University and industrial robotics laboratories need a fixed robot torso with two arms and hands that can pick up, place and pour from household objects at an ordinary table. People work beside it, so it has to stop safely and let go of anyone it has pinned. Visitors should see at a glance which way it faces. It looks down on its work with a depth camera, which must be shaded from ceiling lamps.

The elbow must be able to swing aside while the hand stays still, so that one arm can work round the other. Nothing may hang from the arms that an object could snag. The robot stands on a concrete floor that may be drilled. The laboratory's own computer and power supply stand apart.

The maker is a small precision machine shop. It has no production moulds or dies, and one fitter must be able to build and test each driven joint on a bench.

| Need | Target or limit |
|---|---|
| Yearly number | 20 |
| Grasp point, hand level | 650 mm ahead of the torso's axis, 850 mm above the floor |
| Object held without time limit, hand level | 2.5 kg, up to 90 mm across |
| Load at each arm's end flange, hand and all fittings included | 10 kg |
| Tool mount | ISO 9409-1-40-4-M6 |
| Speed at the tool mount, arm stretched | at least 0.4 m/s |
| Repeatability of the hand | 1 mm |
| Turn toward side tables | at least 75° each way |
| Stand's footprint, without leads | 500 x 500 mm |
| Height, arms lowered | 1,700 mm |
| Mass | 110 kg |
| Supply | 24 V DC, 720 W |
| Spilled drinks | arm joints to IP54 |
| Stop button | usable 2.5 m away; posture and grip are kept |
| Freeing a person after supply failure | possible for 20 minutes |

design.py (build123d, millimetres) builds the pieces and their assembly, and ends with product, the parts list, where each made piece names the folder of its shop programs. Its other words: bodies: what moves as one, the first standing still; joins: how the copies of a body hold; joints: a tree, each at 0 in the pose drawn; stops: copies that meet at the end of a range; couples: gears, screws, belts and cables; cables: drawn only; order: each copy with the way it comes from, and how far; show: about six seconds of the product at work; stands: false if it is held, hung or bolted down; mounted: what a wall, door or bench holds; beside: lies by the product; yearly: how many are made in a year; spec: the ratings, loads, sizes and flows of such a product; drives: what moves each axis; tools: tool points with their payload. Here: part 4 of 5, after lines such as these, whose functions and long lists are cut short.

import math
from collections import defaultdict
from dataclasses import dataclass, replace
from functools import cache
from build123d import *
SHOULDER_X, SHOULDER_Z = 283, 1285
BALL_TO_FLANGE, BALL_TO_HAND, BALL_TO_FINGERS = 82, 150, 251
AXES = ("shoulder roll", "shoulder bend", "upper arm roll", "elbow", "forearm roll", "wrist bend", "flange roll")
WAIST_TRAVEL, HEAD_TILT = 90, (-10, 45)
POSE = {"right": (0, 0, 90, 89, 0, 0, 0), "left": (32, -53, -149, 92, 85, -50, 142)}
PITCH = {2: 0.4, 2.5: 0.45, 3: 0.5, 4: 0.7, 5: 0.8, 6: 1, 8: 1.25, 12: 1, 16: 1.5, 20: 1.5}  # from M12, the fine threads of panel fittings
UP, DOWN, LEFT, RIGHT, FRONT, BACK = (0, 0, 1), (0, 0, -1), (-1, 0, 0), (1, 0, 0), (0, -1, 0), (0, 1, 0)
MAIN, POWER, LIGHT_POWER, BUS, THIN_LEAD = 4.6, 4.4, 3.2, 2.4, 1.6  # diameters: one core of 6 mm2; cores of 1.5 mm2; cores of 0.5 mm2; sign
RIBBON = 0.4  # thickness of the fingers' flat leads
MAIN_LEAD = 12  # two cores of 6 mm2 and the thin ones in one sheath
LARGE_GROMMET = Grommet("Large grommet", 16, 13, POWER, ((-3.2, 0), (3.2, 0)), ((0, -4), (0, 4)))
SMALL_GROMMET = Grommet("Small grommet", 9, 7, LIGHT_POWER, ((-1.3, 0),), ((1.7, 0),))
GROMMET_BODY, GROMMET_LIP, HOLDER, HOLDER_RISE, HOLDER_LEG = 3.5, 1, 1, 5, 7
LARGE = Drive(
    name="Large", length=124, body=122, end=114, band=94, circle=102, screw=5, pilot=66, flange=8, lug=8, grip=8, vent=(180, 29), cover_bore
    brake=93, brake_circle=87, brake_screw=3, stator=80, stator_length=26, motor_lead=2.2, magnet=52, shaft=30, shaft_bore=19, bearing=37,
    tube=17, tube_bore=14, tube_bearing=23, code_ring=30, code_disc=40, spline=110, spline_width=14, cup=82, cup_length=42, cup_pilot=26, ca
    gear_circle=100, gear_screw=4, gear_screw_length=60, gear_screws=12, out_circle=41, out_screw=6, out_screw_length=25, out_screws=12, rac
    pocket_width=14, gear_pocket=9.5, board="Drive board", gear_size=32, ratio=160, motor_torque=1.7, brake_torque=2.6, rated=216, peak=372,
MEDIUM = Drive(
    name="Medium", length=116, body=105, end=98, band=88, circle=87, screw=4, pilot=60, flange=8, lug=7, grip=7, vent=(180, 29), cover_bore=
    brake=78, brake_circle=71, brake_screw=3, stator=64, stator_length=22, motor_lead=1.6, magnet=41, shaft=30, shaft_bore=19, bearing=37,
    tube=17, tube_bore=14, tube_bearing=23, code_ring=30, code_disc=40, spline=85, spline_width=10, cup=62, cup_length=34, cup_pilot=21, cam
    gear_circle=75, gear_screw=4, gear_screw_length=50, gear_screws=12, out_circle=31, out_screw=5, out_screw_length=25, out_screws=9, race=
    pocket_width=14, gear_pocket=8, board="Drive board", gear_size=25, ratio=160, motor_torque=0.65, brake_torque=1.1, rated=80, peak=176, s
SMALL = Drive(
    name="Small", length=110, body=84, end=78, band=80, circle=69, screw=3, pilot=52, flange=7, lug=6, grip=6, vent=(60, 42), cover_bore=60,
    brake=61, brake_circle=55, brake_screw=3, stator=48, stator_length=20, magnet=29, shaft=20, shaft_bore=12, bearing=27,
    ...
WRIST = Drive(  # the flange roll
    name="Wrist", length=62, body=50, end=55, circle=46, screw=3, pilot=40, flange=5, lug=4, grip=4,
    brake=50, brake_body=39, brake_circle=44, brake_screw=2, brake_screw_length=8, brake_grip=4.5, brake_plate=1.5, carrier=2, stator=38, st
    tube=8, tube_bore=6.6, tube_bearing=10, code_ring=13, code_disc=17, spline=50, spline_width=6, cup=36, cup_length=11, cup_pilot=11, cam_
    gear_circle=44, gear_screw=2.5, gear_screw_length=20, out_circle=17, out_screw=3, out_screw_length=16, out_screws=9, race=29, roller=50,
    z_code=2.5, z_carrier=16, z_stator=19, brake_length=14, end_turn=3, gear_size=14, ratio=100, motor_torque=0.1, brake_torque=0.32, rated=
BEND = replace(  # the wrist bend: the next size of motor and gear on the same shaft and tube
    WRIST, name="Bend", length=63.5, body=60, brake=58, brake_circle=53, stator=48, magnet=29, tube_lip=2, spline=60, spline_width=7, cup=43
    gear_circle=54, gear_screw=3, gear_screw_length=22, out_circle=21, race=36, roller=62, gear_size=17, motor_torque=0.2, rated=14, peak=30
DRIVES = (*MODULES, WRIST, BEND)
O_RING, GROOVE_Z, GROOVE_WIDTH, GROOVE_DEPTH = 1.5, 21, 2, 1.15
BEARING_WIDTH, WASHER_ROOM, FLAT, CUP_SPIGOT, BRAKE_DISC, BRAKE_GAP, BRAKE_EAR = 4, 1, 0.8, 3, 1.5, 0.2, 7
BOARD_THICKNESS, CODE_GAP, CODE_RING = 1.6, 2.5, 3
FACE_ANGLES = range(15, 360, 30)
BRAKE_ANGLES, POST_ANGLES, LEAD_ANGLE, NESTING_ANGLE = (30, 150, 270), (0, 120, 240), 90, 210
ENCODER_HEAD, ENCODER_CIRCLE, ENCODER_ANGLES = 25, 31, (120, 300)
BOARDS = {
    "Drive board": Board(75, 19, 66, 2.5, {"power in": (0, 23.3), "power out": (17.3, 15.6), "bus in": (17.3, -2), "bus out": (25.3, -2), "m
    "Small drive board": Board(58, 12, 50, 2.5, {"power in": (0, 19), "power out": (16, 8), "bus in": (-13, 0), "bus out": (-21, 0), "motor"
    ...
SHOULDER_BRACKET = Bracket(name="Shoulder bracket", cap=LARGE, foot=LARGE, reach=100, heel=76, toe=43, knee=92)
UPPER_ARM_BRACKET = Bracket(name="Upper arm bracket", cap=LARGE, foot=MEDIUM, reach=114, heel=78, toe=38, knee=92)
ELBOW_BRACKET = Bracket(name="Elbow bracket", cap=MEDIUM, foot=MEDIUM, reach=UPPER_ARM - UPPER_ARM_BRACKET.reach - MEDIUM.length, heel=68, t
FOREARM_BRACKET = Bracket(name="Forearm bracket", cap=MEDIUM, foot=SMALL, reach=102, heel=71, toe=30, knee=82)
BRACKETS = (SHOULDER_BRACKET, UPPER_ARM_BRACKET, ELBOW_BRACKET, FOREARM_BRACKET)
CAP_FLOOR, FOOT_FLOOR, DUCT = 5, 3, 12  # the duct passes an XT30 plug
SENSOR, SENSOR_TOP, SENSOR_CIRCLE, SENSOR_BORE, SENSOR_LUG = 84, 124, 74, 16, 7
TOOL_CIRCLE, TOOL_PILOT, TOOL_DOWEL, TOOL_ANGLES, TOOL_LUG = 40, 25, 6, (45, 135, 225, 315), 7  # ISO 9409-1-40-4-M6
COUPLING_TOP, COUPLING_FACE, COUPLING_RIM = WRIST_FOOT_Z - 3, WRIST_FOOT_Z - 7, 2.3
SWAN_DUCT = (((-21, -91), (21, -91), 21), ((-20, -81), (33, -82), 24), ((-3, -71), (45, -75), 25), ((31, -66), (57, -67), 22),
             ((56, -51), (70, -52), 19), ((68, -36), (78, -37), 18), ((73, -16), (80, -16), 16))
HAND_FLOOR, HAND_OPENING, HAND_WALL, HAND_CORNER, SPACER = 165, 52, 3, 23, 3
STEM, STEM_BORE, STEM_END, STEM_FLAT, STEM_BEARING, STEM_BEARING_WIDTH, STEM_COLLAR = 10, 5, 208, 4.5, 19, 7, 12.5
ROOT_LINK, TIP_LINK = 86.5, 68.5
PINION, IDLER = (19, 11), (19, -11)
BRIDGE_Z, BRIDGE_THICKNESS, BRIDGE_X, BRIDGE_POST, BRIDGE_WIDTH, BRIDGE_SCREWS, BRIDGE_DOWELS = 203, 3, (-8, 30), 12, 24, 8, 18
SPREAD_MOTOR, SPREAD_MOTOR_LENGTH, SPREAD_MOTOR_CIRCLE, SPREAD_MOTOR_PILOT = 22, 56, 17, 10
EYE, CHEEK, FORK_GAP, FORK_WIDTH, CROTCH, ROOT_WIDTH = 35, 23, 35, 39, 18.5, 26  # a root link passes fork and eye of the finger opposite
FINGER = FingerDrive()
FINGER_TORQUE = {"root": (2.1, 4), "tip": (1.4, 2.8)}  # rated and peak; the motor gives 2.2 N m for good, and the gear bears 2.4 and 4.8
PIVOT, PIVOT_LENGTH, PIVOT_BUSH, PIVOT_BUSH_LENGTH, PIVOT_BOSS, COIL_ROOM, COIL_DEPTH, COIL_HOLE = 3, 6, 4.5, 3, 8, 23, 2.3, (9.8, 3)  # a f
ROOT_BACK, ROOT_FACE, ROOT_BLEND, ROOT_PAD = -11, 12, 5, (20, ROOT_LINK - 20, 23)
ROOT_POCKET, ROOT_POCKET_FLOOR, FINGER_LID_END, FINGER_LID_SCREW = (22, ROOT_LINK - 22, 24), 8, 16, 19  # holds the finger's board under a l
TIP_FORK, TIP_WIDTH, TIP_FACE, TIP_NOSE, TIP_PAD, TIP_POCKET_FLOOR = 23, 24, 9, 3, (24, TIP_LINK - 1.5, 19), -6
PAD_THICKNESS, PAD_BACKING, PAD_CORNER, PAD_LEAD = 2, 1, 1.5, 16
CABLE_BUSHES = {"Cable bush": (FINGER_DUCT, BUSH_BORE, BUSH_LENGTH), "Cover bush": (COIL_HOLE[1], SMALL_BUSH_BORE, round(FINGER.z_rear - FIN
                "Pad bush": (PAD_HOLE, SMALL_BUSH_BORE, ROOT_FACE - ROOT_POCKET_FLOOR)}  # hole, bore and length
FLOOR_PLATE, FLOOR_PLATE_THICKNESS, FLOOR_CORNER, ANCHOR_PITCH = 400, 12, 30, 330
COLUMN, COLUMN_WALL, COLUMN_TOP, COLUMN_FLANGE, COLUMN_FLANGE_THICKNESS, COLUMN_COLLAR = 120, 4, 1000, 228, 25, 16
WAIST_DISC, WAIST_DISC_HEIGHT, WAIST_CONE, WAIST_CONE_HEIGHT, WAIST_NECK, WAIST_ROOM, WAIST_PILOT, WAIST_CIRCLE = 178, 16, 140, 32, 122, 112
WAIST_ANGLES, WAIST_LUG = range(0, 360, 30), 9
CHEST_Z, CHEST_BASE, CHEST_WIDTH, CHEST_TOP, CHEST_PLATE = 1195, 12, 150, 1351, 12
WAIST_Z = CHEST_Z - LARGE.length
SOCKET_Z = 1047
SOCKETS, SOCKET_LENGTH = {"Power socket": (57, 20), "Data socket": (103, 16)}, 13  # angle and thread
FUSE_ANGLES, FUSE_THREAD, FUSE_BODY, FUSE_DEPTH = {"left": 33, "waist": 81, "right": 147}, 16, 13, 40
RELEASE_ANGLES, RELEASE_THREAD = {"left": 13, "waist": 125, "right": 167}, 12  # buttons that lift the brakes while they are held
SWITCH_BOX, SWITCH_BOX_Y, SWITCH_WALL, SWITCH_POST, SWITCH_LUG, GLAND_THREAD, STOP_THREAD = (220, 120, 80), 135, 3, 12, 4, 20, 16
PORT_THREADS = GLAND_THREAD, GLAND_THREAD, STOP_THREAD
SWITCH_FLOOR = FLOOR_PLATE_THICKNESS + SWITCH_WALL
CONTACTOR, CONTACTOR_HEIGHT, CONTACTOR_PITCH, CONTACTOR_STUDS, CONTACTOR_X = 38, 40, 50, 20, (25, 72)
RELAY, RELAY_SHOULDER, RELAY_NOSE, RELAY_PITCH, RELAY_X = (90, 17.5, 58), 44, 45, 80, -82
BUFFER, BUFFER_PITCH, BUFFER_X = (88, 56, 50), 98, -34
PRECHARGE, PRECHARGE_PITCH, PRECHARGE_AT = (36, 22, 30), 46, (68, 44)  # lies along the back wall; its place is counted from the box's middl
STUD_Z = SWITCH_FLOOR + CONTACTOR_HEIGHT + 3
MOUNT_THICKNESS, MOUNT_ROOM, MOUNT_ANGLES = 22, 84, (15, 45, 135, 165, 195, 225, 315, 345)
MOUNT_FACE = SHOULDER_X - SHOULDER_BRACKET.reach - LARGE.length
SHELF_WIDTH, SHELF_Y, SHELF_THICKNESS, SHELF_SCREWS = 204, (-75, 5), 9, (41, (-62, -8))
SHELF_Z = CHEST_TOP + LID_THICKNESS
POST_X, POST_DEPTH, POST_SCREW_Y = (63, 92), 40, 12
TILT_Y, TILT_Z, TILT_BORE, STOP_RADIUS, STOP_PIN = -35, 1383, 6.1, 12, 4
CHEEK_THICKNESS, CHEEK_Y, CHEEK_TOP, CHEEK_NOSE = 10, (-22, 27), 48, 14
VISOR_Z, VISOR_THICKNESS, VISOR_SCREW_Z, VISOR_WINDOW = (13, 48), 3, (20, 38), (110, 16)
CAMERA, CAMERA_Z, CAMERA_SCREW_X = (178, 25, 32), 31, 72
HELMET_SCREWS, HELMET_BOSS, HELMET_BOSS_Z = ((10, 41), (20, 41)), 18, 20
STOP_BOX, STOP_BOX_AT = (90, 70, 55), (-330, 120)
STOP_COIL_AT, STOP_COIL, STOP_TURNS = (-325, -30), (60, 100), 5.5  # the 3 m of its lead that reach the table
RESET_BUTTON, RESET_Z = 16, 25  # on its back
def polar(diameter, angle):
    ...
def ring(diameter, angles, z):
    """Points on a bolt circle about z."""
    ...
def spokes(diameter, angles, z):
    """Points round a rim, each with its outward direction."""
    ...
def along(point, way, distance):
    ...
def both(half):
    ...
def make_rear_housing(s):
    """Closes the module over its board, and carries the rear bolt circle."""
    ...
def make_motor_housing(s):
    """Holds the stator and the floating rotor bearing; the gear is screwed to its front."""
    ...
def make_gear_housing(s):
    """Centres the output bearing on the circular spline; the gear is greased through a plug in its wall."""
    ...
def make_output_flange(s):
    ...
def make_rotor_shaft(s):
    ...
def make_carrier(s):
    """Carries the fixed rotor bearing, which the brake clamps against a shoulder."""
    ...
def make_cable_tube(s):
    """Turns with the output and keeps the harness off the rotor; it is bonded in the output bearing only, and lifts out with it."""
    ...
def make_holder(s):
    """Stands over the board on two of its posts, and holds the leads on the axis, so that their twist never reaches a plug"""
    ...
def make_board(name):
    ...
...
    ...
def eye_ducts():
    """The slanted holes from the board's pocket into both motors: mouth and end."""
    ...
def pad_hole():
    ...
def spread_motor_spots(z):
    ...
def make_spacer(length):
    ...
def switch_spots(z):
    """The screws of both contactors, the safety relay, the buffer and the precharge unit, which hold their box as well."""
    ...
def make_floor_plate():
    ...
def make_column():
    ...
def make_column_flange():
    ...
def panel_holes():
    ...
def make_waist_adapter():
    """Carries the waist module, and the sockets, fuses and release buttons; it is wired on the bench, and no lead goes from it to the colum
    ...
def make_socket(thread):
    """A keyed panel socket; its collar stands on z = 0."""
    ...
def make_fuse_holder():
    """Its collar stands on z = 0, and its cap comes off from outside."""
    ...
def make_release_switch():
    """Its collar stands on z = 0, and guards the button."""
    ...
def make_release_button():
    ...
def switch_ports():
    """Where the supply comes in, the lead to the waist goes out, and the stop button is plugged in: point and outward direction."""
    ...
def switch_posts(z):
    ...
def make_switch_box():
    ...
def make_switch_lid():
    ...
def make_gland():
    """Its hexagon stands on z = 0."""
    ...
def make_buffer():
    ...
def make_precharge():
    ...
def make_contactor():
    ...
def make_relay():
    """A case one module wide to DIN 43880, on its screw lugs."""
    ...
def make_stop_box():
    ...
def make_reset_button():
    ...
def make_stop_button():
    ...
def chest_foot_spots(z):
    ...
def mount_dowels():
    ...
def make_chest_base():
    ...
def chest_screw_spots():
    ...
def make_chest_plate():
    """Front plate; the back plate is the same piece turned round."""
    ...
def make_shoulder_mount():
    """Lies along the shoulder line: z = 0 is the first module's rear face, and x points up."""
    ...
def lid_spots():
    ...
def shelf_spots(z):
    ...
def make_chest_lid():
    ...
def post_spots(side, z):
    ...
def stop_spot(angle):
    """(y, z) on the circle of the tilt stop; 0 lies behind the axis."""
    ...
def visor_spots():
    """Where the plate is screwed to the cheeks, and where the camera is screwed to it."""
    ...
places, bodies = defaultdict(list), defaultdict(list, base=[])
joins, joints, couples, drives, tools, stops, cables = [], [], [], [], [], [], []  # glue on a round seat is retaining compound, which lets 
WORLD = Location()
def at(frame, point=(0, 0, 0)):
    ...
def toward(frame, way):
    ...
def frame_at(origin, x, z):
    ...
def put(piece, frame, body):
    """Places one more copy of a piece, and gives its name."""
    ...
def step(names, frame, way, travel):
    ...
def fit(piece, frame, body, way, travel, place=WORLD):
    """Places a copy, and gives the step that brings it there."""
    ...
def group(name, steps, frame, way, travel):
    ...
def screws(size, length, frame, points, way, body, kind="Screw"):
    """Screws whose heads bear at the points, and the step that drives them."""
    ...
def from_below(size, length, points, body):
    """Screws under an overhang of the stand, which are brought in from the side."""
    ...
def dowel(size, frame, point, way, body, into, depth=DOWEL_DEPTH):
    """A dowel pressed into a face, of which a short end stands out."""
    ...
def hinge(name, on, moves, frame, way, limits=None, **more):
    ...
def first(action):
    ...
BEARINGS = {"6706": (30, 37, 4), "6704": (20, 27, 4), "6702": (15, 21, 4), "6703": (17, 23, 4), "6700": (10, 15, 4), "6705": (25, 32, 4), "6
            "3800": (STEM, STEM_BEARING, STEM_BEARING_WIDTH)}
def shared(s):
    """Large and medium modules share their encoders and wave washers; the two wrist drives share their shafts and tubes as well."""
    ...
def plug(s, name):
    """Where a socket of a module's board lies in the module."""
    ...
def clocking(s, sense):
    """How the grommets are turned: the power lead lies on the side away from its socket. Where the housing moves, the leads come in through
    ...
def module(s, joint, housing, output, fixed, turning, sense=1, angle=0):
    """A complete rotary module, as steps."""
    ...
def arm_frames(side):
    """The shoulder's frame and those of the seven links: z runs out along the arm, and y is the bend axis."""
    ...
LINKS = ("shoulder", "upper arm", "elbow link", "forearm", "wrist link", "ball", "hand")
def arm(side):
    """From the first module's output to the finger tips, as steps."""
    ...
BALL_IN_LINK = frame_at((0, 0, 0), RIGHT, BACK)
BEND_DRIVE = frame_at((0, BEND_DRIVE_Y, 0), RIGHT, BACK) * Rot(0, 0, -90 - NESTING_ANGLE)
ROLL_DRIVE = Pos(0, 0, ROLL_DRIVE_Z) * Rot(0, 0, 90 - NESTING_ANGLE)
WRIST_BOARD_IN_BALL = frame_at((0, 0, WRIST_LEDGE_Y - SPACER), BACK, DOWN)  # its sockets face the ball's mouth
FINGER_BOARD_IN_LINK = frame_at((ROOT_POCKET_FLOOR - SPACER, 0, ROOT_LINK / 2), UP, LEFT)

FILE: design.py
def stand():
    """Column, waist adapter and waist module."""
    s, housing = LARGE, Pos(0, 0, WAIST_Z)
    plate, column, flange = (put(piece, WORLD, "base") for piece in ("Floor plate", "Column", "Column flange"))
    joins.extend([[column, plate, "weld"], [column, flange, "weld"]])  # welded all round
    hinge("waist", "base", "chest", housing, UP, (-WAIST_TRAVEL, WAIST_TRAVEL))
    waist = [*module(s, "waist", housing, housing, "base", "chest"), fit("Waist adapter", WORLD, "base", DOWN, 20),
             screws(s.screw, s.lug + s.grip, WORLD, ring(s.circle, FACE_ANGLES, WAIST_Z - s.lug), DOWN, "base")]
    fittings = (*([name] for name in SOCKETS), *[["Fuse holder"]] * len(FUSE_ANGLES), *[["Release switch", "Release button"]] * len(RELEASE_ANGLES))
    for names, (angle, _) in zip(fittings, panel_holes()):
        (point, way), = spokes(WAIST_NECK, [angle], SOCKET_Z)
        waist.append(step([put(name, Location(Plane(point, z_dir=way)), "base") for name in names], WORLD, way, FUSE_DEPTH + 4))
    stop = [put(piece, Pos(*STOP_BOX_AT, 0), "base") for piece in ("Stop box", "Stop button", "Reset button")]
    return [{"put": [plate]}, step(column, WORLD, UP, 20), step(flange, WORLD, UP, 20), *switch_box(),
            *group("waist", waist, WORLD, UP, 20), screws(6, 40, WORLD, ring(WAIST_CIRCLE, WAIST_ANGLES, COLUMN_TOP + WAIST_LUG), UP, "base"), step(stop, WORLD, UP, 20)]


def switch_box():
    row, height = (*(("Contactor", x) for x in CONTACTOR_X), ("Safety relay", RELAY_X), ("Buffer", BUFFER_X)), SWITCH_BOX[2]
    return [fit("Switch box", WORLD, "base", UP, 10), *(fit(name, WORLD, "base", UP, height, Pos(x, SWITCH_BOX_Y, SWITCH_FLOOR)) for name, x in row),
            fit("Precharge unit", WORLD, "base", UP, height, Pos(PRECHARGE_AT[0], SWITCH_BOX_Y + PRECHARGE_AT[1], SWITCH_FLOOR)),
            screws(4, 14, WORLD, switch_spots(SWITCH_FLOOR + SWITCH_LUG), UP, "base") | {"travel": height + 10},
            *(fit(name, WORLD, "base", way, 12, Location(Plane(point, z_dir=way))) for name, (point, way) in zip(("Cable gland", "Cable gland", "Stop socket"), switch_ports())),
            fit("Switch box lid", WORLD, "base", UP, 10), screws(4, 10, WORLD, switch_posts(SWITCH_FLOOR + height), UP, "base")]


def shoulder_housing(side):
    return arm_frames(side)[0] * Pos(0, 0, MOUNT_FACE - SHOULDER_X) * Rot(0, 0, 90)


def chest():
    """Both shoulder mounts stand on dowels in the base, and the plates are then drawn against them."""
    s, sides = LARGE, (WORLD, Rot(0, 0, 180))
    steps = [fit("Chest base", WORLD, "chest", UP, 10), screws(s.screw, 14, WORLD, ring(s.circle, FACE_ANGLES, CHEST_Z + s.lug - 2), UP, "chest")]
    steps += [dowel(s.dowel, WORLD, p, UP, "chest", first(steps[0])) for p in mount_dowels()]
    for side in POSE:
        housing, joint = shoulder_housing(side), f"{side} {AXES[0]}"
        shoulder = [*module(s, joint, housing, housing * Rot(0, 0, POSE[side][0]), "chest", f"{side} {LINKS[0]}", 1, POSE[side][0]), fit("Shoulder mount", housing, "chest", DOWN, 10),
                    screws(s.screw, s.lug + s.grip, housing, ring(s.circle, MOUNT_ANGLES, -s.lug), DOWN, "chest")]
        steps += group(joint, shoulder, WORLD, UP, 20)
    for frame in sides:
        steps += [fit("Chest plate", frame, "chest", FRONT, 20), screws(6, 16, frame, [along(p, BACK, 4) for p in chest_screw_spots()], FRONT, "chest")]
    return [*steps, *from_below(5, 16, chest_foot_spots(CHEST_Z + 5.5), "chest"), fit("Chest lid", WORLD, "chest", UP, 10), screws(5, 14, WORLD, lid_spots(), UP, "chest", "Countersunk screw")]


def head():
    """The camera cradle tilts on the outside of two posts, and two levers clamp it."""
    axis, top = Pos(0, TILT_Y, TILT_Z), SHELF_Z + SHELF_THICKNESS
    shelf, cheeks, levers, posts = [{"put": [put("Head shelf", WORLD, "chest")]}], [], [], []
    for side in both(1):
        posts.append(post := put("Head post", axis * Pos(side * sum(POST_X) / 2, 0, 0), "chest"))
        pin = put("Dowel 4x16", axis * Location(Plane((side * (POST_X[1] - 10), *stop_spot(0)), z_dir=(side, 0, 0))), "chest")
        joins.append([pin, post, "press"])
        cheek = fit("Head cheek", axis, "head", (side, 0, 0), 12, Pos(side * (POST_X[1] + CHEEK_THICKNESS / 2), 0, 0))
        handle = (0, *polar(2, 205 if side < 0 else 165))
        lever = fit("Clamp lever", axis, "chest", (side, 0, 0), 28, frame_at((side * (POST_X[1] + CHEEK_THICKNESS), 0, 0), handle, (side, 0, 0)))
        shelf += [step(post, WORLD, UP, 10), screws(4, 10, WORLD, post_spots(side, SHELF_Z + 4.5), DOWN, "chest"), step(pin, WORLD, (side, 0, 0), 14)]
        cheeks.append(cheek), levers.append(lever)
    stops.extend({"joint": "head tilt", "at": angle, "between": [first(cheeks[1]), pin]} for angle in HEAD_TILT)
    hinge("head tilt", "chest", "head", axis, RIGHT, HEAD_TILT, holds_by=[first(cheeks[1]), posts[1]])
    face = CHEEK_Y[0] - VISOR_THICKNESS
    to_cheeks, to_camera = ([(x, face, z) for x, z in spots] for spots in visor_spots())
    camera = [{"put": [put("Camera plate", axis * frame_at((0, CHEEK_Y[0], 0), RIGHT, FRONT), "head")]}, fit("Depth camera", axis, "head", BACK, 10), screws(4, 10, axis, to_camera, FRONT, "head")]
    return [*group("shelf", shelf, WORLD, UP, 10), screws(5, 16, WORLD, shelf_spots(top), UP, "chest"), *cheeks, *levers, *group("camera", camera, WORLD, FRONT, 40),
            screws(4, 10, axis, to_cheeks, FRONT, "head"), fit("Helmet", axis, "head", UP, 30),
            *(screws(4, 16, axis, [(side * (POST_X[1] + CHEEK_THICKNESS), y, z) for y, z in HELMET_SCREWS], (side, 0, 0), "head") for side in both(1))]


# ---------------------------------------------------------------- harness
# Each cable is a sleeved bundle with its return or screen; the plugs at its ends are not drawn
# Leads that pass the forearm's and the wrist's tubes, the fingers' stems and their ducts are threaded with their contacts crimped on, and are then clicked into their plug housings.
PLUG_HEIGHT, LIGHT_PLUG_HEIGHT, BEND_RADIUS = 16, 11, 3.2  # the radius in diameters of the lead
PAIR = {"power": "red rubber", "bus": "violet rubber"}


def via(body, frame, point, way):
    return [body, at(frame, point), toward(frame, way)]


def cable(diameter, finish, *points):
    cables.append({"d": diameter, "finish": finish, "through": list(points)})


def backward(points):
    return [[body, point, [-v for v in way]] for body, point, way in points[::-1]]


def seen_from(frame, point):
    """Where a point of a cable lies in a frame."""
    return (frame.inverse() * Pos(*point[1])).position


def turned(point, angle):
    return tuple(Vector(point).rotate(Axis.Z, angle))[:2]


def u_turn(body, frame, start, end, z, way, rise=math.inf):
    """A half circle that leaves the level z along `way`, and comes back to it; where it may not rise so far, a flat arch."""
    a, b = Vector(*start, z), Vector(*end, z)
    radius, onward = min(rise, (b - a).length / 2), (b - a).normalized()
    crest = [a + onward * radius, b - onward * radius][:1 + (radius == rise)]
    return [via(body, frame, tuple(a), way), *(via(body, frame, along(p, way, radius), tuple(onward)) for p in crest), via(body, frame, tuple(b), tuple(-Vector(way)))]


def coil(owners, frame, centre, radii, angles, heights):
    """A spiral, whose first half moves with one body and whose second half with another."""
    count, sweep, points = max(3, math.ceil(abs(angles[1] - angles[0]) / 90)), math.radians(angles[1] - angles[0]), []
    for k in range(count + 1):
        radius, angle, z = (a + (b - a) * k / count for a, b in (radii, angles, heights))
        outward, onward = Vector(polar(2, angle)), Vector(polar(2, angle + 90))
        way = outward * (radii[1] - radii[0]) + onward * radius * sweep + Vector(0, 0, heights[1] - heights[0])
        points.append(via(owners[2 * k > count], frame, tuple(Vector(*centre, z) + outward * radius), tuple(way)))
    return points


def module_cables(s, housing, body):
    """Motor and brake leads pass the board's notch, and turn back into their sockets."""
    notch, lead = -BOARDS[s.board].notch[1], polar(2 * s.lead_radius, LEAD_ANGLE)
    cable(s.motor_lead, "orange rubber", via(body, housing, (*lead, s.z_stator), DOWN), via(body, housing, (*lead, s.z_carrier - 2), DOWN),
          *u_turn(body, housing, (-1.5, notch + 1), plug(s, "motor"), s.z_sockets, DOWN))
    cable(THIN_LEAD, "white rubber", via(body, housing, (4.5, notch, s.z_brake), (-0.6, 0, -1)), *u_turn(body, housing, (2.4, notch + 1), plug(s, "brake"), s.z_sockets, DOWN, 7))


def lane(s, name, sense, k=0):
    """Where a lead lies in the grommet that stands with the housing."""
    return turned((s.grommet.power_lanes if name == "power" else s.grommet.bus_lanes)[k], clocking(s, sense))


def through_tube(s, spot, housing, fixed, turning, twist):
    """From grommet to grommet: only this length twists with the joint."""
    z0, z1, start = s.z_holder - GROMMET_BODY, s.z_grommet + HOLDER + GROMMET_LIP, math.degrees(math.atan2(spot[1], spot[0]))
    helix = coil((fixed, turning), housing, (0, 0), [math.hypot(*spot)] * 2, (start, start + twist), (z0 + 8, z1 - 8))
    return [via(fixed, housing, (*spot, z0), UP), via(fixed, housing, (*spot, z0 + 6), UP), *helix[1:-1], *(via(turning, housing, (*turned(spot, twist), z), UP) for z in (z1 - 6, z1))]


def through_module(s, name, housing, fixed, turning, sense, angle):
    """From a socket of the board, over the lead holder and through the cable tube to the output face."""
    socket = plug(s, f"{name} {'out' if sense > 0 else 'in'}")
    spot = max((lane(s, name, sense, k) for k in (0, -1)), key=lambda p: math.dist(p, socket))
    foot = min(s.z_sockets - PLUG_HEIGHT * (name == "power"), s.z_holder - GROMMET_BODY - 1)
    return [via(fixed, housing, (*socket, s.z_sockets), DOWN), *u_turn(fixed, housing, socket, spot, foot, DOWN), *through_tube(s, spot, housing, fixed, turning, sense * angle)]


def through_bracket(b, x, frame, body):
    """From the foot's bore up the duct and along the cap's pocket."""
    mouth, end = (Vector(p) for p in duct(b))
    way, level = (mouth - end).normalized(), b.y_cap + CAP_FLOOR + 9
    low, high = (end + way * ((y - end.Y) / way.Y) + Vector(x, 0, 0) for y in (b.foot.opening / 2 - 2, level - 14))
    return [via(body, frame, tuple(low), tuple(way)), via(body, frame, tuple(high), tuple(way)), via(body, frame, (x, level, high.Z - 17), DOWN)]


def arm_cables(side, f, body, stations):
    """Power and bus from board to board, from the first module to the hand."""
    q, wrist_board = POSE[side], f[6] * BALL_IN_LINK * WRIST_BOARD_IN_BALL
    for (name, finish), x in zip(PAIR.items(), both(2.3)):
        s, housing, size = LARGE, shoulder_housing(side), BUS if name == "bus" else POWER
        for n, (inner, inner_frame, bend_housing, outer, outer_frame, roll_housing) in zip((1, 3), stations):
            onward = backward(through_module(inner.cap, name, bend_housing, body[n + 1], body[n], -1, q[n]))
            mouth = seen_from(inner_frame, onward[0])
            cable(size, finish, *through_module(s, name, housing, body[n - 1], body[n], 1, q[n - 1]), *through_bracket(inner, x, inner_frame, body[n]),
                  via(body[n], inner_frame, (mouth.X, inner.y_cap + CAP_FLOOR + 9, mouth.Z + 15), DOWN), *onward)
            s, housing = outer.foot, roll_housing
            start, onward = Vector(plug(outer.cap, f"{name} out")), backward(through_bracket(outer, x, outer_frame, body[n + 1]))
            aim = (bend_housing.inverse() * outer_frame * Pos(seen_from(outer_frame, onward[0]) - Vector(0, 0, 10))).position
            radius, heading = BEND_RADIUS * size, (Vector(aim.X, aim.Y) - start).normalized()
            cable(size, finish, *(via(body[n + 1], bend_housing, along(start, UP, z), DOWN) for z in (outer.cap.z_sockets, aim.Z + radius)),
                  via(body[n + 1], bend_housing, along(start + heading * radius, UP, aim.Z), tuple(heading)), *onward,
                  *(via(body[n + 1], housing, (*plug(s, f"{name} in"), z), UP) for z in (0, s.z_sockets)))
        size, x = BUS if name == "bus" else LIGHT_POWER, 0.7 * x
        middles = [Vector(x, *((a + b) / 2 for a, b in zip(inner, outer))) for inner, outer, _ in SWAN_DUCT]
        neck = [via(body[5], f[5], tuple(p), tuple(after - before)) for before, p, after in zip(middles, middles[1:], middles[2:])]
        bend = backward(through_tube(BEND, lane(BEND, name, -1), f[6] * BEND_DRIVE, body[6], body[5], -q[5]))
        mouth = seen_from(f[5], bend[0])
        cable(size, finish, *through_module(s, name, housing, body[4], body[5], 1, q[4]), via(body[5], f[5], (x, 0, COUPLING_FACE), UP), *neck,
              via(body[5], f[5], (mouth.X, mouth.Y + 10.5, mouth.Z - 10.5), UP), *bend, *to_wrist_board(f"{name} in", wrist_board, body[6]))
        cable(size, finish, *backward(to_wrist_board(f"{name} out", wrist_board, body[6])), *through_tube(WRIST, lane(WRIST, name, 1), f[6] * ROLL_DRIVE, body[6], body[7], q[6]),
              *to_hand_board(f"{name} in", f[7], body[7]))


def to_wrist_board(name, board, body):
    """Through the board's hole, and back under the cap into a socket."""
    socket = BOARDS["Wrist board"].plugs[name]
    spot = tuple(Vector(socket).normalized() * {"power": 2.5, "bus": 4.5}.get(name.split()[0], 5.8))[:2]
    return [via(body, board, (*spot, 0), UP), *u_turn(body, board, spot, socket, BOARD_THICKNESS + LIGHT_PLUG_HEIGHT, UP), via(body, board, (*socket, BOARD_THICKNESS), DOWN)]


def wrist_cables(f, body, bend, roll):
    ball, board = body[6], f[6] * BALL_IN_LINK * WRIST_BOARD_IN_BALL
    for axis, s, frame, brake_angle, encoder_angle in ((6, BEND, bend, 60, 30), (7, WRIST, roll, 70, 340)):
        start, beside = (polar(d, LEAD_ANGLE) for d in (2 * s.lead_radius + 2, max(2 * s.lead_radius + 2, s.brake_body + 2.5)))
        slant = (0, math.dist(start, beside), -1)
        cable(s.motor_lead, "orange rubber", via(ball, frame, (*start, s.z_stator), slant), via(ball, frame, (*beside, s.z_carrier - 2), DOWN), via(ball, frame, (*beside, s.z_brake), DOWN),
              *to_wrist_board(f"motor {axis}", board, ball))
        for name, finish, diameter, angle, z in (("brake", "white rubber", 32, brake_angle, s.z_brake), ("encoder", "grey rubber", 19, encoder_angle, 0)):
            cable(THIN_LEAD, finish, via(ball, frame, (*polar(diameter, angle), z), DOWN), *to_wrist_board(f"{name} {axis}", board, ball))


def to_hand_board(name, frame, body):
    """Through the force sensor, and round a spare loop in the adapter, so that the hand is plugged before it is set on."""
    k, centre = ("power in", "bus in", "sensor").index(name), (-8, -4)
    socket, spot, z = BOARDS["Hand board"].plugs[name], polar(8, (30, 100, 320)[k]), SENSOR_TOP + TOOL_LUG
    start, end = (math.degrees(math.atan2(y - centre[1], x - centre[0])) for x, y in (spot, socket))
    loop = coil((body, body), frame, centre, (15 - k,) * 2, (start + 80, 360 + (end - 72) % 360), (z + 14 + 2 * k, z + 18 + 2 * k))
    return [via(body, frame, (*spot, z - 9), UP), *loop, via(body, frame, (*socket, HAND_FLOOR + SPACER), UP)]


def through_joint(output, housing, fork_body, link):
    """A flat lead: out of a fork's body and along its cheek, round the pivot like a clock spring, and through the cover into the motor's room."""
    s, crotch, cheek, middle, bend = FINGER, CROTCH - RIBBON, RIBBON * 0.75, FORK_GAP / 2, 4 * RIBBON
    towards = (output.inverse() * housing).x_axis.direction
    level, end = s.z_lid + COIL_DEPTH / 2, 720 + math.degrees(math.atan2(towards.Y, towards.X)) % 360
    way = (((crotch + bend, middle), LEFT), ((crotch, middle - bend), DOWN), ((crotch, cheek + bend), DOWN), ((crotch - bend, cheek), LEFT), ((COIL_ROOM / 2 - 1, cheek), LEFT))
    return [*(via(fork_body, output, (x, 0, z), heading) for (x, z), heading in way), *coil((fork_body, link), output, (0, 0), (PIVOT_BOSS / 2 + 1, COIL_HOLE[0]), (90, end - 15), (level, level)),
            via(link, housing, (COIL_HOLE[0], 0, s.z_seat), UP)]


def finger_cables(root, tip, eyes, forks, knuckle, root_link, tip_link):
    """The leads of both motors and both pads to the finger's board; gives the way of its own lead from the knuckle's stem."""
    s, board, plugs = FINGER, root * FINGER_BOARD_IN_LINK, BOARDS["Finger board"].plugs

    def into(name):
        return [via(root_link, board, (*plugs[name], BOARD_THICKNESS + z), DOWN) for z in (5, 0)]

    ducts = [[via(root_link, root, tuple(end + (mouth - end) * share), tuple(mouth - end)) for share in (0.08, 0.45)] for mouth, end in eye_ducts()]
    for name, eye, hole in zip(FINGER_TORQUE, eyes, ducts):
        cable(2 * RIBBON, "orange rubber", via(root_link, eye, (s.turns / 2 - 1, 0, s.z_stator + 1.7), RIGHT), *hole, *into(name))
    _, y, z = pad_hole()
    cable(RIBBON, "orange plastic", via(root_link, root, (ROOT_FACE, y, z), LEFT), via(root_link, root, (ROOT_POCKET_FLOOR, y, z - 0.4), (-1, 0, -0.25)),
          via(root_link, root, (ROOT_POCKET_FLOOR - SPACER, y, ROOT_POCKET[0] + 0.6), LEFT),
          via(root_link, root, (ROOT_BACK + 5, y - 1, z + 5), UP), *into("root pad"))
    cable(RIBBON, "orange plastic", via(tip_link, tip, (TIP_FACE + PAD_BACKING, 0, TIP_PAD[0] + PAD_LEAD), LEFT), via(tip_link, tip, (0, 0, TIP_PAD[0] + 8), DOWN),
          *through_joint(forks[1], eyes[1], tip_link, root_link), *ducts[1], via(root_link, root, (ROOT_BACK + 3, 0, ROOT_LINK - 33), (0, -1, -0.3)), *into("tip pad"))
    return [via(knuckle, forks[0], (BALL_TO_FINGERS - STEM_END + 2, 0, FORK_GAP / 2), LEFT), *through_joint(forks[0], eyes[0], knuckle, root_link), *ducts[0],
            via(root_link, root, (ROOT_BACK + 3, 4, 35), (0, -0.6, 1)), *into("in")]


def hand_cables(f, body, fingers):
    """Each finger's lead lies in a spare coil over the board, so that it is plugged while the palm lies beside the hand."""
    spots, top = BOARDS["Hand board"].plugs, HAND_FLOOR + SPACER + BOARD_THICKNESS
    cable(BUS, "grey rubber", via(body, f, (*polar(SENSOR_BORE, 320), SENSOR_TOP - 20), (*polar(-1, 320), 1)), *to_hand_board("sensor", f, body))
    tail = BRIDGE_Z - SPREAD_MOTOR_LENGTH + 3
    cable(THIN_LEAD, "orange rubber", via(body, f, (spots["spread"][0] + 2, PINION[1] - SPREAD_MOTOR / 2 + 0.7, tail), (-0.3, -1, 0)), via(body, f, (*spots["spread"], tail + 9), UP),
          via(body, f, (*spots["spread"], HAND_FLOOR + SPACER), UP))
    for n, (lead, angles) in enumerate(zip(fingers, ((110, 800), (-30, 630), (200, 870)))):
        socket, z = spots[f"finger {n + 1}"], top + 9 + 5 * n
        cable(RIBBON, "orange plastic", via(body, f, (*socket, top), UP), via(body, f, (*socket, top + 5), UP), *coil((body, body), f, (-9, -5), (13, 16), angles, (z, z + 4)), *lead)


def switch_cables():
    """In the switch box: the drive rail through both contactors, its return, and the leads of the buffer, the safety relay and the precharge unit."""
    inlet, outlet, stop = (via("base", WORLD, along(point, way, -10), tuple(-Vector(way))) for point, way in switch_ports())
    outlet, (x0, x1), (front, back) = backward([outlet])[0], CONTACTOR_X, (SWITCH_BOX_Y + y for y in both(CONTACTOR_STUDS / 2))
    over, shoulder, lid = STUD_Z + 24, SWITCH_FLOOR + RELAY_SHOULDER, SWITCH_FLOOR + BUFFER[2]

    def point(x, y, z, way):
        return via("base", WORLD, (x, SWITCH_BOX_Y + y, z), way)

    cable(MAIN, "red rubber", inlet, via("base", WORLD, (x0, back + 3, STUD_Z), FRONT))
    cable(MAIN, "red rubber", via("base", WORLD, (x0 + 3, front, STUD_Z), RIGHT), via("base", WORLD, (x1 - 3, front, STUD_Z), RIGHT))
    cable(MAIN, "red rubber", via("base", WORLD, (x1 + 3, back, STUD_Z), RIGHT), outlet)
    cable(MAIN, "blue rubber", inlet, point(50, 23, STUD_Z + 7, (1, -0.25, 0)), point(72, 18, STUD_Z + 7, (1, -0.25, 0)), outlet)
    cable(BUS, "brown rubber", inlet, point(5, 35, over - 4, LEFT), point(BUFFER_X + 18, 35, lid, DOWN))
    cable(BUS, "brown rubber", point(BUFFER_X + 18, -35, lid, UP), point(20, -25, over, (1, 0.3, 0)), point(65, 0, over - 6, (1, 0.4, -0.4)), outlet)
    cable(BUS, "brown rubber", point(BUFFER_X - 18, 29, lid, UP), point(BUFFER_X - 32, 29, over - 3, LEFT), point(RELAY_X, 29, shoulder, DOWN))
    cable(THIN_LEAD, "yellow rubber", stop, point(RELAY_X - 3, -32, shoulder, DOWN))
    start = point(RELAY_X + 3, -28, shoulder, UP), point(BUFFER_X, -46, over - 4, RIGHT)
    for x in CONTACTOR_X:
        cable(THIN_LEAD, "yellow rubber", *start, point(x - 14, -42, STUD_Z - 6, (1, 0.2, -0.8)), point(x, -CONTACTOR / 2, SWITCH_FLOOR + 25, BACK))
    cable(THIN_LEAD, "yellow rubber", *start, point(60, -20, over - 4, (1, 0.6, -0.2)), outlet)
    # The precharge unit is fed by the safety relay, feeds the second contactor's coil, and bridges that contactor's studs
    px, py, top, coil_z = *PRECHARGE_AT, SWITCH_FLOOR + PRECHARGE[2], SWITCH_FLOOR + 25
    cable(THIN_LEAD, "yellow rubber", point(RELAY_X + 4, 33, shoulder, UP), point(BUFFER_X, 41, over, RIGHT), point(30, py, over, RIGHT), point(px - 14, py, top, DOWN))
    cable(THIN_LEAD, "yellow rubber", point(x1, py - PRECHARGE[1] / 2, coil_z, FRONT), point(x1, CONTACTOR / 2, coil_z, FRONT))
    cable(BUS, "red rubber", point(px + 8, py, top, UP), point(x1 + 3, 27, STUD_Z + 1, FRONT), via("base", WORLD, (x1, back + 3, STUD_Z), FRONT))
    cable(BUS, "red rubber", point(px - 6, py, top, UP), point(px - 6, 27, STUD_Z + 1, FRONT), point(px - 4, 10, STUD_Z + 1, (0.2, -1, 0)), via("base", WORLD, (x1, front + 3, STUD_Z), FRONT))


def supply_cables():
    """In the waist adapter: from the power socket to three fuses and three release buttons, and from these to the waist board and, through the waist, to both arms."""
    s, waist, power, data = LARGE, Pos(0, 0, WAIST_Z), *(angle for angle, _ in SOCKETS.values())

    def inward(angle, depth=10):
        (point, way), = spokes(WAIST_NECK - 2 * depth, [angle], SOCKET_Z)
        return via("base", WORLD, point, tuple(-Vector(way)))

    def under(start, end, depths, drop):
        """From one fitting to another, below the fuse holders."""
        spots = [polar(WAIST_NECK - 2 * depth - 22, angle) for angle, depth in zip((start, end), depths)]
        return [inward(start, depths[0]), *u_turn("base", WORLD, *spots, SOCKET_Z - drop, DOWN), *backward([inward(end, depths[1])])]

    def to_board(name):
        return [via("base", waist, (*plug(s, name), z), UP) for z in (-2, s.z_sockets)]

    cable(BUS, "brown rubber", *under(power, data, (10, 10), 11))
    for side, angle in FUSE_ANGLES.items():
        cable(POWER, "red rubber", inward(power), *u_turn("base", WORLD, polar(36, power), polar(86, angle), SOCKET_Z - 24, DOWN),
              via("base", WORLD, (*polar(86, angle), SOCKET_Z - FUSE_BODY / 2), UP))
        for socket in (power, data):
            cable(THIN_LEAD, "white rubber", *under(socket, RELEASE_ANGLES[side], (10, 16), 13))
    cable(POWER, "red rubber", inward(FUSE_ANGLES["waist"], FUSE_DEPTH), *to_board("power in"))
    cable(BUS, "violet rubber", inward(data), via("base", WORLD, (-5, 22, SOCKET_Z + 9), (0.5, -1, 0.2)), *to_board("bus in"))
    for k, side in enumerate(POSE):
        housing = shoulder_housing(side)
        for name, finish in PAIR.items():
            spot = lane(s, name, 1, k if name == "power" else 1 - k)
            source = [inward(FUSE_ANGLES[side], FUSE_DEPTH)] if name == "power" else [inward(data), via("base", WORLD, (-6, 22, SOCKET_Z + 4), (0.2, -1, 0.3))]
            cable(POWER if name == "power" else BUS, finish, *source, *through_tube(s, spot, waist, "base", "chest", 0), via("chest", WORLD, (*spot, SHOULDER_Z - 45), UP),
                  via("chest", housing, (*plug(s, f"{name} in"), -12), UP), via("chest", housing, (*plug(s, f"{name} in"), s.z_sockets), UP))


def outside_cables():
    """Two grey leads hang over the flange's edge, one to the switch box and one to the PC; the camera's lead hangs free."""
    (inlet, _), (outlet, _), (stop, _) = switch_ports()
    ends = {"Power socket": [via("base", WORLD, (215, 168, 300), (0.05, 0, -1)), via("base", WORLD, along(outlet, RIGHT, 35), LEFT), via("base", WORLD, along(outlet, LEFT, 10), LEFT)],
            "Data socket": [via("base", WORLD, (165, 190, 300), (0.1, 0.15, -1)), *(via("base", WORLD, (185, y, 3.5), BACK) for y in (280, 340))]}
    for name, diameter, edge in (("Power socket", MAIN_LEAD, (92, 115)), ("Data socket", 7, (72, 122))):
        (point, way), = spokes(WAIST_NECK + 6, [SOCKETS[name][0]], SOCKET_Z)
        cable(diameter, "grey rubber", via("base", WORLD, point, way), via("base", WORLD, along(point, way, 15), way), via("base", WORLD, (*edge, COLUMN_TOP - 30), (0.35, 0, -1)), *ends[name])
    cable(MAIN_LEAD, "grey rubber", *(via("base", WORLD, along(inlet, BACK, y), BACK) for y in (-10, 28)), via("base", WORLD, (inlet[0], 340, MAIN_LEAD / 2), BACK))
    spare = coil(("base", "base"), WORLD, STOP_COIL_AT, STOP_COIL, (180, 180 + 360 * STOP_TURNS), (2.5, 2.5))
    cable(5, "grey rubber", *(via("base", WORLD, along(stop, LEFT, x), LEFT) for x in (3, 25)), via("base", WORLD, along((*STOP_COIL_AT, 12), BACK, STOP_COIL[0]), LEFT), *spare,
          via("base", WORLD, (STOP_BOX_AT[0] + STOP_BOX[0] / 2, STOP_BOX_AT[1], RESET_Z), LEFT))
    cable(4, "black rubber", via("head", WORLD, (-20, TILT_Y + CHEEK_Y[0] + CAMERA[1], TILT_Z + CAMERA_Z), BACK), via("chest", WORLD, (-25, 70, SHELF_Z + 22), (-0.1, 1, -0.7)),
          via("chest", WORLD, (-85, 125, CHEST_Z), (-0.2, 0.05, -1)), via("base", WORLD, (-225, 160, 720), (-0.2, 0.05, -1)), *(via("base", WORLD, (-280, y, 2), BACK) for y in (280, 340)))


order = [*stand(), *chest(), *arm("right"), *arm("left"), *head()]
switch_cables()
supply_cables()
outside_cables()


# ---------------------------------------------------------------- parts list
def made(piece, material, finish):
    return {piece: {"folder": piece.lower().replace(" ", "_"), "material": material, "finish": finish}}


def bought(piece, name, finish, grams, material="steel", **more):
    return {piece: {"bought": name, "finish": finish, "material": material, "grams": grams, **more}}


def threads(points, way, size, depth, male=False):
    return [{"male": male, "d": size, "pitch": PITCH[size], "from": list(p), "to": list(along(p, way, -depth))} for p in points]


ALUMINIUM, NICKEL, BLACK, PALE = "aluminium 6061-T6", "nickel", "#1c1d20 paint", "aluminium"

def drive_pieces(s):
    n, (stator, magnets, brake, gear, rollers) = s.name, s.grams
    motor = f"frameless brushless motor {s.stator} x {s.stator_length}, 24 V, {s.motor_torque} N m"
    brake_name = f"power-off brake {s.brake_body or s.brake} x {s.brake_length} with hub, 24 V, {s.brake_torque} N m"
    gear_name = f"strain wave gear set size {s.gear_size}, {'standard' if s.board else 'short'} cup, {s.ratio}:1"
    roller_name = f"crossed roller bearing {s.roller} x {s.roller_width}"
    rim, _, _, across_flats = brake_sizes(s)
    disc, hub = round((rim**2 - 1.1 * across_flats**2) * BRAKE_DISC / 165), round(s.shaft**2 / 80)  # their share of the brake's grams
    posts = threads(ring(BOARDS[s.board].circle, POST_ANGLES, s.z_board), DOWN, 2.5, 7) if s.board else threads(ring(ENCODER_CIRCLE, ENCODER_ANGLES, s.z_brake), DOWN, 2, 4.5)
    parts = (made(f"{n} motor housing", ALUMINIUM, NICKEL) | made(f"{n} brake carrier", ALUMINIUM, PALE)
             | bought(f"{n} stator", motor, "copper", stator) | bought(f"{n} magnet ring", motor, "blackened steel", magnets)
             | bought(f"{n} brake", brake_name, "zinc steel", brake - disc - hub, threads=posts) | bought(f"{n} brake disc", brake_name, "blackened steel", disc)
             | bought(f"{n} brake hub", brake_name, "steel", hub)
             | bought(f"{n} wave generator", gear_name, "steel", round(0.35 * gear)) | bought(f"{n} circular spline", gear_name, "blackened steel", round(0.45 * gear))
             | bought(f"{n} flexspline", gear_name, "steel", round(0.2 * gear), threads=threads(ring(s.out_circle, s.out_angles, s.z_roller), UP, s.out_screw, s.boss_length))
             | bought(f"{n} output bearing inner ring", roller_name, "steel", round(0.55 * rollers)) | bought(f"{n} output bearing outer ring", roller_name, "steel", round(0.45 * rollers))
             | bought(f"{n} lip seal", f"shaft seal {s.race} x {roller_sizes(s)[2]} NBR", "black rubber", round(s.race / 15), "rubber NBR"))
    if s is not BEND:
        parts |= made(f"{n} rotor shaft", "alloy steel 42CrMo4", "blackened steel") | made(f"{n} cable tube", "stainless steel 304", "stainless steel")
        parts |= made(f"{n} output flange", "aluminium 7075-T6", NICKEL)
    if shared(s) == n:
        parts |= bought(f"{n} wave washer", f"wave spring washer for a {s.bearing} bore", "blackened steel", round(s.bearing / 60, 1), "spring steel", flexible=True)
        parts |= bought(f"{n} rotor encoder ring", f"reflective encoder disc {s.code_disc} with index, bore {s.hub_seat}", PALE, round(s.code_disc**2 / 400), "aluminium")
        parts |= bought(f"{n} output encoder ring", f"two-pole encoder magnet {s.code_ring} on a hub, bore {s.ring_seat}", "dark grey plastic", round(s.code_ring**2 / 110))
        parts |= made(f"{n} lead holder", "stainless steel 304", "stainless steel") if s.board else {}
    if s.board:
        parts |= made(f"{n} rear housing", ALUMINIUM, NICKEL) | made(f"{n} gear housing", ALUMINIUM, NICKEL) | {f"{n} O-ring": {"bought": f"ORING {o_ring_bore(s)}x{O_RING}"}}
    return parts


def finger_pieces():
    s, (stator, magnets, gear) = FINGER, FINGER.grams
    motor = f"frameless brushless motor {s.stator} x {s.stator_length} with Hall sensors, 24 V, {s.motor_torque} N m"
    gear_name = f"strain wave gear set size {s.gear_size}, standard cup, {s.ratio}:1"
    parts = (bought("Finger stator", motor, "copper", stator) | bought("Finger magnet ring", motor, "blackened steel", magnets)
             | bought("Finger wave generator", gear_name, "steel", round(0.35 * gear)) | bought("Finger circular spline", gear_name, "blackened steel", round(0.45 * gear))
             | bought("Finger flexspline", gear_name, "steel", round(0.2 * gear), threads=threads(ring(s.out_circle, s.out_angles, s.z_roller), UP, s.out_screw, s.boss_length))
             | bought("Pivot bush", f"plain bush {PIVOT} x {PIVOT_BUSH} x {PIVOT_BUSH_LENGTH}", "dark grey plastic", 0.05, "POM") | made("Eye cover", ALUMINIUM, NICKEL))
    for name in ("Knuckle", "Finger root link", "Finger tip link", "Finger hub"):
        parts |= made(name, "aluminium 7075-T6", NICKEL)
    for name in ("Finger tip backing", "Finger lid"):
        parts |= made(name, "stainless steel 304", "stainless steel")
    for name, sizes in CABLE_BUSHES.items():
        parts |= bought(name, "cable bush {} x {} x {}".format(*sizes), "black rubber", round(sizes[2] / 120, 2), "rubber NBR")
    for kind in FINGER_TORQUE:
        parts |= bought(f"Finger {kind} pad", f"tactile sensor pad, finger {kind}, I2C", "black rubber", 3, "rubber NBR")
    return parts | made("Finger rotor shaft", "alloy steel 42CrMo4", "blackened steel")


STOP_STATION = "emergency stop station, two NC contacts and a reset button"
RELEASE, ENCLOSURE = "guarded push button M12, hold to run, 24 V 5 A", "enclosure {} x {} x {} with lid, entries M{}, M{} and M{}, and a drilled floor".format(*SWITCH_BOX, *PORT_THREADS)
STANDARDS = {"Screw": "ISO4762", "Countersunk screw": "ISO10642", "Button screw": "ISO7380", "Set screw": "ISO4026", "Dowel": "ISO2338"}
pieces = {}
for size in DRIVES:
    pieces |= drive_pieces(size)
for kind, (bore, outside, width) in BEARINGS.items():
    for part in ("inner", "outer"):
        pieces |= bought(f"Bearing {kind} {part} ring", f"sealed ball bearing {kind}-2RS {bore} x {outside} x {width}", "steel", round(width * (outside**2 - bore**2) / 450, 1))
for name in (*(b.name for b in BRACKETS), "Large cover", "Medium cover", "Wrist cover", "Waist adapter", "Head post", "Head cheek", "Camera plate"):
    pieces |= made(name, ALUMINIUM, BLACK)
for name in ("Wrist adapter", "Coupling clamp", "Wrist ball", "Ball cap", "Wrist bend housing", "Wrist neck", "Tool flange", "Hand adapter", "Hand body", "Palm"):
    pieces |= made(name, ALUMINIUM, NICKEL)
for name in ("Chest base", "Chest plate", "Shoulder mount", "Chest lid", "Head shelf", "Spread motor bridge"):
    pieces |= made(name, ALUMINIUM, PALE)
for name in BOARDS:
    pieces |= made(name, "FR4", "green plastic")
for name, thread, poles in (("Power socket", SOCKETS["Power socket"][1], "2 poles for 50 A and 3 for 10 A"), ("Data socket", SOCKETS["Data socket"][1], "12 poles"), ("Stop socket", STOP_THREAD, "8 poles")):
    pieces |= bought(name, f"panel socket M{thread}, 24 V, {poles}", "nickel", 2 * thread, "brass", threads=threads([(0, 0, 0)], UP, thread, 10, male=True))
for grommet, grams in ((LARGE_GROMMET, 1), (SMALL_GROMMET, 0.3)):
    pieces |= bought(grommet.name, f"split grommet {grommet.seat} for {len(grommet.power_lanes + grommet.bus_lanes)} leads", "black rubber", grams, "rubber NBR")
pieces |= (finger_pieces() | made("Wrist bracket", "aluminium A356", BLACK)
           | made("Knuckle gear", "steel C45", "blackened steel") | made("Spread pinion", "steel C45", "blackened steel")
           | made("Floor plate", "mild steel S235", BLACK) | made("Column", "mild steel S235", BLACK) | made("Column flange", "mild steel S235", "#4a4038 paint")
           | bought("Wrist encoder head", "double encoder head 25, absolute magnetic and reflective, SPI", "black plastic", 4, "PBT-GF30")
           | bought("Tube bush", "plain bush 8 x 10 x 4", "dark grey plastic", 0.2, "POM")
           | bought("Force sensor", "six-axis force and torque sensor, 24 V, CAN, ISO 9409-1-40-4-M6", NICKEL, 480, "aluminium", threads=threads(ring(TOOL_CIRCLE, TOOL_ANGLES, SENSOR_TOP), UP, 6, 12))
           | bought("Spread motor", "DC planetary gear motor 22 with encoder, 24 V, 0.8 N m", "stainless steel", 95, threads=threads(spread_motor_spots(BRIDGE_Z), UP, 2, 5))
           | bought("Spread motor shaft", "DC planetary gear motor 22 with encoder, 24 V, 0.8 N m", "steel", 6)
           | bought("Idler pin", "shoulder screw 6 x 11.2, M4", "blackened steel", 4, threads=threads([(0, 0, 0)], UP, 4, 4, male=True))
           | bought("Spacer", "spacer sleeve 5 x 2.7 x 3", "brass", 0.4, "brass")
           | bought("Long spacer", "spacer sleeve 5 x 2.7 x 5", "brass", 0.6, "brass")
           | bought("Release switch", RELEASE, "nickel", 8, "brass", threads=threads([(0, 0, 0)], UP, RELEASE_THREAD, 10, male=True))
           | bought("Release button", RELEASE, "blue plastic", 0.5, "PC")
           | bought("Switch box", ENCLOSURE, "light grey plastic", 320, "PC",
                    threads=threads(switch_posts(FLOOR_PLATE_THICKNESS + SWITCH_BOX[2]), UP, 4, 10) + [t for (point, way), d in zip(switch_ports(), PORT_THREADS) for t in threads([point], way, d, 8)])
           | bought("Switch box lid", ENCLOSURE, "light grey plastic", 95, "PC")
           | bought("Cable gland", "cable gland M20 for leads of 7 to 13", "light grey plastic", 12, "PA6", threads=threads([(0, 0, 0)], UP, GLAND_THREAD, 8, male=True))
           | bought("Buffer", "DC buffer 24 V with LiFePO4 battery 1.1 Ah, charger, protection and thermistor; outputs fused at 2 A and 8 A", "dark grey paint", 430, "aluminium")
           | bought("Precharge unit", "precharge unit 24 V, 10 ohms 10 W, with a guided relay and a second output after 1 s", "black plastic", 40, "PBT-GF30")
           | bought("Fuse holder", "panel fuse holder M16 with fuse 6.3 x 32, 15 A slow", "black plastic", 18, "PBT-GF30", threads=threads([(0, 0, 0)], UP, FUSE_THREAD, 10, male=True))
           | bought("Contactor", "DC contactor 24 V 50 A with mirror contact", "black plastic", 130, "PBT-GF30")
           | bought("Safety relay", "safety relay 24 V, two channels, monitored reset, three safety contacts", "yellow plastic", 110, "PC")
           | bought("Stop box", STOP_STATION, "yellow plastic", 180, "PC") | bought("Stop button", STOP_STATION, "red plastic", 25, "PC") | bought("Reset button", STOP_STATION, "blue plastic", 8, "PC")
           | bought("Depth camera", "colour and depth camera, USB 5 V 2.5 W", "black plastic", 170, "ABS", threads=threads([(x, CHEEK_Y[0], z) for x, z in visor_spots()[1]], FRONT, 4, 9))
           | bought("Helmet", "hard hat shell with M4 inserts", "#2f3a22 plastic", 290, "HDPE", threads=[t for side in both(1) for t in threads([(side * POST_X[1], y, z) for y, z in HELMET_SCREWS], (side, 0, 0), 4, 7)])
           | bought("Clamp lever", "adjustable clamp lever M6 x 25", "dark grey paint", 40, "zinc", threads=threads([(0, 0, -CHEEK_THICKNESS)], UP, 6, 15, male=True)))
for name in places:
    kind, _, size = name.rpartition(" ")
    if kind in STANDARDS:
        pieces[name] = {"bought": f"{STANDARDS[kind]} {size}", "finish": "steel" if kind == "Dowel" else "zinc steel"}


def reach(side, *angles):
    return {f"{side} {axis}": angle for axis, angle in zip(AXES, angles)}


def grasp(side, root, tip):
    return {f"{side} finger {n} {joint}": angle for n in (1, 2, 3) for joint, angle in (("root", root), ("tip", tip))}


def copies(piece, shape):
    return [place * shape for place in places[piece]]


if __name__ == "__main__":
    assembly = Compound(children=[
        *copies("Floor plate", make_floor_plate()),  # Floor plate
        *copies("Column", make_column()),  # Column
        *copies("Column flange", make_column_flange()),  # Column flange
        *copies("Large rotor shaft", make_rotor_shaft(LARGE)),  # Large rotor shaft
        *copies("Large magnet ring", make_magnet_ring(LARGE)),  # Large magnet ring
        *copies("Large motor housing", make_motor_housing(LARGE)),  # Large motor housing
        *copies("Large stator", make_stator(LARGE)),  # Large stator
        *copies("Large brake carrier", make_carrier(LARGE)),  # Large brake carrier
        *copies("Large brake", make_brake(LARGE)),  # Large brake
        *copies("Large brake disc", make_brake_disc(LARGE)),  # Large brake disc
        *copies("Large brake hub", make_brake_hub(LARGE)),  # Large brake hub
        *copies("Large rotor encoder ring", make_rotor_encoder(LARGE)),  # Large rotor encoder ring
        *copies("Large wave generator", make_wave_generator(LARGE)),  # Large wave generator
        *copies("Large flexspline", make_flexspline(LARGE)),  # Large flexspline
        *copies("Large circular spline", make_circular_spline(LARGE)),  # Large circular spline
        *copies("Large output bearing inner ring", make_roller_inner(LARGE)),  # Large output bearing inner ring
        *copies("Large output bearing outer ring", make_roller_outer(LARGE)),  # Large output bearing outer ring
        *copies("Large lip seal", make_lip_seal(LARGE)),  # Large lip seal
        *copies("Large wave washer", make_wave_washer(LARGE)),  # Large wave washer
        *copies("Large gear housing", make_gear_housing(LARGE)),  # Large gear housing
        *copies("Large output flange", make_output_flange(LARGE)),  # Large output flange
        *copies("Large cable tube", make_cable_tube(LARGE)),  # Large cable tube
        *copies("Large output encoder ring", make_output_encoder(LARGE)),  # Large output encoder ring
        *copies("Large rear housing", make_rear_housing(LARGE)),  # Large rear housing
        *copies("Large O-ring", make_o_ring(LARGE)),  # Large O-ring
        *copies("Drive board", make_board("Drive board")),  # Drive board
        *copies("Long spacer", make_spacer(HOLDER_RISE)),  # Long spacer
        *copies("Large lead holder", make_holder(LARGE)),  # Large lead holder
        *copies("Large grommet", make_grommet(LARGE_GROMMET)),  # Large grommet
        *copies("Waist adapter", make_waist_adapter()),  # Waist adapter
        *copies("Power socket", make_socket(SOCKETS["Power socket"][1])),  # Power socket
        *copies("Data socket", make_socket(SOCKETS["Data socket"][1])),  # Data socket
        *copies("Stop socket", make_socket(STOP_THREAD)),  # Stop socket
        *copies("Fuse holder", make_fuse_holder()),  # Fuse holder
        *copies("Release switch", make_release_switch()),  # Release switch
        *copies("Release button", make_release_button()),  # Release button
        *copies("Stop box", make_stop_box()),  # Stop box
        *copies("Stop button", make_stop_button()),  # Stop button
        *copies("Reset button", make_reset_button()),  # Reset button
        *copies("Contactor", make_contactor()),  # Contactor
        *copies("Safety relay", make_relay()),  # Safety relay
        *copies("Buffer", make_buffer()),  # Buffer
        *copies("Precharge unit", make_precharge()),  # Precharge unit
        *copies("Switch box", make_switch_box()),  # Switch box
        *copies("Switch box lid", make_switch_lid()),  # Switch box lid
        *copies("Cable gland", make_gland()),  # Cable gland
        *copies("Chest base", make_chest_base()),  # Chest base
        *copies("Chest plate", make_chest_plate()),  # Chest plate
        *copies("Shoulder mount", make_shoulder_mount()),  # Shoulder mount
        *copies("Chest lid", make_chest_lid()),  # Chest lid
        *copies("Shoulder bracket", make_bracket(SHOULDER_BRACKET)),  # Shoulder bracket
        *copies("Large cover", make_cover(LARGE)),  # Large cover
        *copies("Medium rotor shaft", make_rotor_shaft(MEDIUM)),  # Medium rotor shaft
        *copies("Medium magnet ring", make_magnet_ring(MEDIUM)),  # Medium magnet ring
        *copies("Medium motor housing", make_motor_housing(MEDIUM)),  # Medium motor housing
        *copies("Medium stator", make_stator(MEDIUM)),  # Medium stator
        *copies("Medium brake carrier", make_carrier(MEDIUM)),  # Medium brake carrier
        *copies("Medium brake", make_brake(MEDIUM)),  # Medium brake
        *copies("Medium brake disc", make_brake_disc(MEDIUM)),  # Medium brake disc
        *copies("Medium brake hub", make_brake_hub(MEDIUM)),  # Medium brake hub
        *copies("Medium wave generator", make_wave_generator(MEDIUM)),  # Medium wave generator
        *copies("Medium flexspline", make_flexspline(MEDIUM)),  # Medium flexspline
        *copies("Medium circular spline", make_circular_spline(MEDIUM)),  # Medium circular spline
        *copies("Medium output bearing inner ring", make_roller_inner(MEDIUM)),  # Medium output bearing inner ring
        *copies("Medium output bearing outer ring", make_roller_outer(MEDIUM)),  # Medium output bearing outer ring
        *copies("Medium lip seal", make_lip_seal(MEDIUM)),  # Medium lip seal
        *copies("Medium gear housing", make_gear_housing(MEDIUM)),  # Medium gear housing
        *copies("Medium output flange", make_output_flange(MEDIUM)),  # Medium output flange
        *copies("Medium cable tube", make_cable_tube(MEDIUM)),  # Medium cable tube
        *copies("Medium rear housing", make_rear_housing(MEDIUM)),  # Medium rear housing
        *copies("Medium O-ring", make_o_ring(MEDIUM)),  # Medium O-ring
        *copies("Upper arm bracket", make_bracket(UPPER_ARM_BRACKET)),  # Upper arm bracket
        *copies("Elbow bracket", make_bracket(ELBOW_BRACKET)),  # Elbow bracket
        *copies("Medium cover", make_cover(MEDIUM)),  # Medium cover
        *copies("Small rotor shaft", make_rotor_shaft(SMALL)),  # Small rotor shaft
        *copies("Small magnet ring", make_magnet_ring(SMALL)),  # Small magnet ring
        *copies("Small motor housing", make_motor_housing(SMALL)),  # Small motor housing
        *copies("Small stator", make_stator(SMALL)),  # Small stator
        *copies("Small brake carrier", make_carrier(SMALL)),  # Small brake carrier
        *copies("Small brake", make_brake(SMALL)),  # Small brake
        *copies("Small brake disc", make_brake_disc(SMALL)),  # Small brake disc
        *copies("Small brake hub", make_brake_hub(SMALL)),  # Small brake hub
        *copies("Small rotor encoder ring", make_rotor_encoder(SMALL)),  # Small rotor encoder ring
        *copies("Small wave generator", make_wave_generator(SMALL)),  # Small wave generator
        *copies("Small flexspline", make_flexspline(SMALL)),  # Small flexspline
        *copies("Small circular spline", make_circular_spline(SMALL)),  # Small circular spline
        *copies("Small output bearing inner ring", make_roller_inner(SMALL)),  # Small output bearing inner ring
        *copies("Small output bearing outer ring", make_roller_outer(SMALL)),  # Small output bearing outer ring
        *copies("Small lip seal", make_lip_seal(SMALL)),  # Small lip seal
        *copies("Small wave washer", make_wave_washer(SMALL)),  # Small wave washer
        *copies("Small gear housing", make_gear_housing(SMALL)),  # Small gear housing
        *copies("Small output flange", make_output_flange(SMALL)),  # Small output flange
        *copies("Small cable tube", make_cable_tube(SMALL)),  # Small cable tube
        *copies("Small output encoder ring", make_output_encoder(SMALL)),  # Small output encoder ring
        *copies("Small rear housing", make_rear_housing(SMALL)),  # Small rear housing
        *copies("Small O-ring", make_o_ring(SMALL)),  # Small O-ring
        *copies("Small drive board", make_board("Small drive board")),  # Small drive board
        *copies("Small lead holder", make_holder(SMALL)),  # Small lead holder
        *copies("Small grommet", make_grommet(SMALL_GROMMET)),  # Small grommet
        *copies("Forearm bracket", make_bracket(FOREARM_BRACKET)),  # Forearm bracket
        *copies("Wrist adapter", make_wrist_adapter()),  # Wrist adapter
        *copies("Coupling clamp", make_clamp()),  # Coupling clamp
        *copies("Wrist bracket", make_wrist_bracket()),  # Wrist bracket
        *copies("Wrist rotor shaft", make_rotor_shaft(WRIST)),  # Wrist rotor shaft
        *copies("Wrist magnet ring", make_magnet_ring(WRIST)),  # Wrist magnet ring
        *copies("Wrist motor housing", make_motor_housing(WRIST)),  # Wrist motor housing
        *copies("Wrist stator", make_stator(WRIST)),  # Wrist stator
        *copies("Wrist brake carrier", make_carrier(WRIST)),  # Wrist brake carrier
        *copies("Wrist brake", make_brake(WRIST)),  # Wrist brake
        *copies("Wrist brake disc", make_brake_disc(WRIST)),  # Wrist brake disc
        *copies("Wrist brake hub", make_brake_hub(WRIST)),  # Wrist brake hub
        *copies("Wrist rotor encoder ring", make_rotor_encoder(WRIST)),  # Wrist rotor encoder ring
        *copies("Wrist output encoder ring", make_output_encoder(WRIST)),  # Wrist output encoder ring
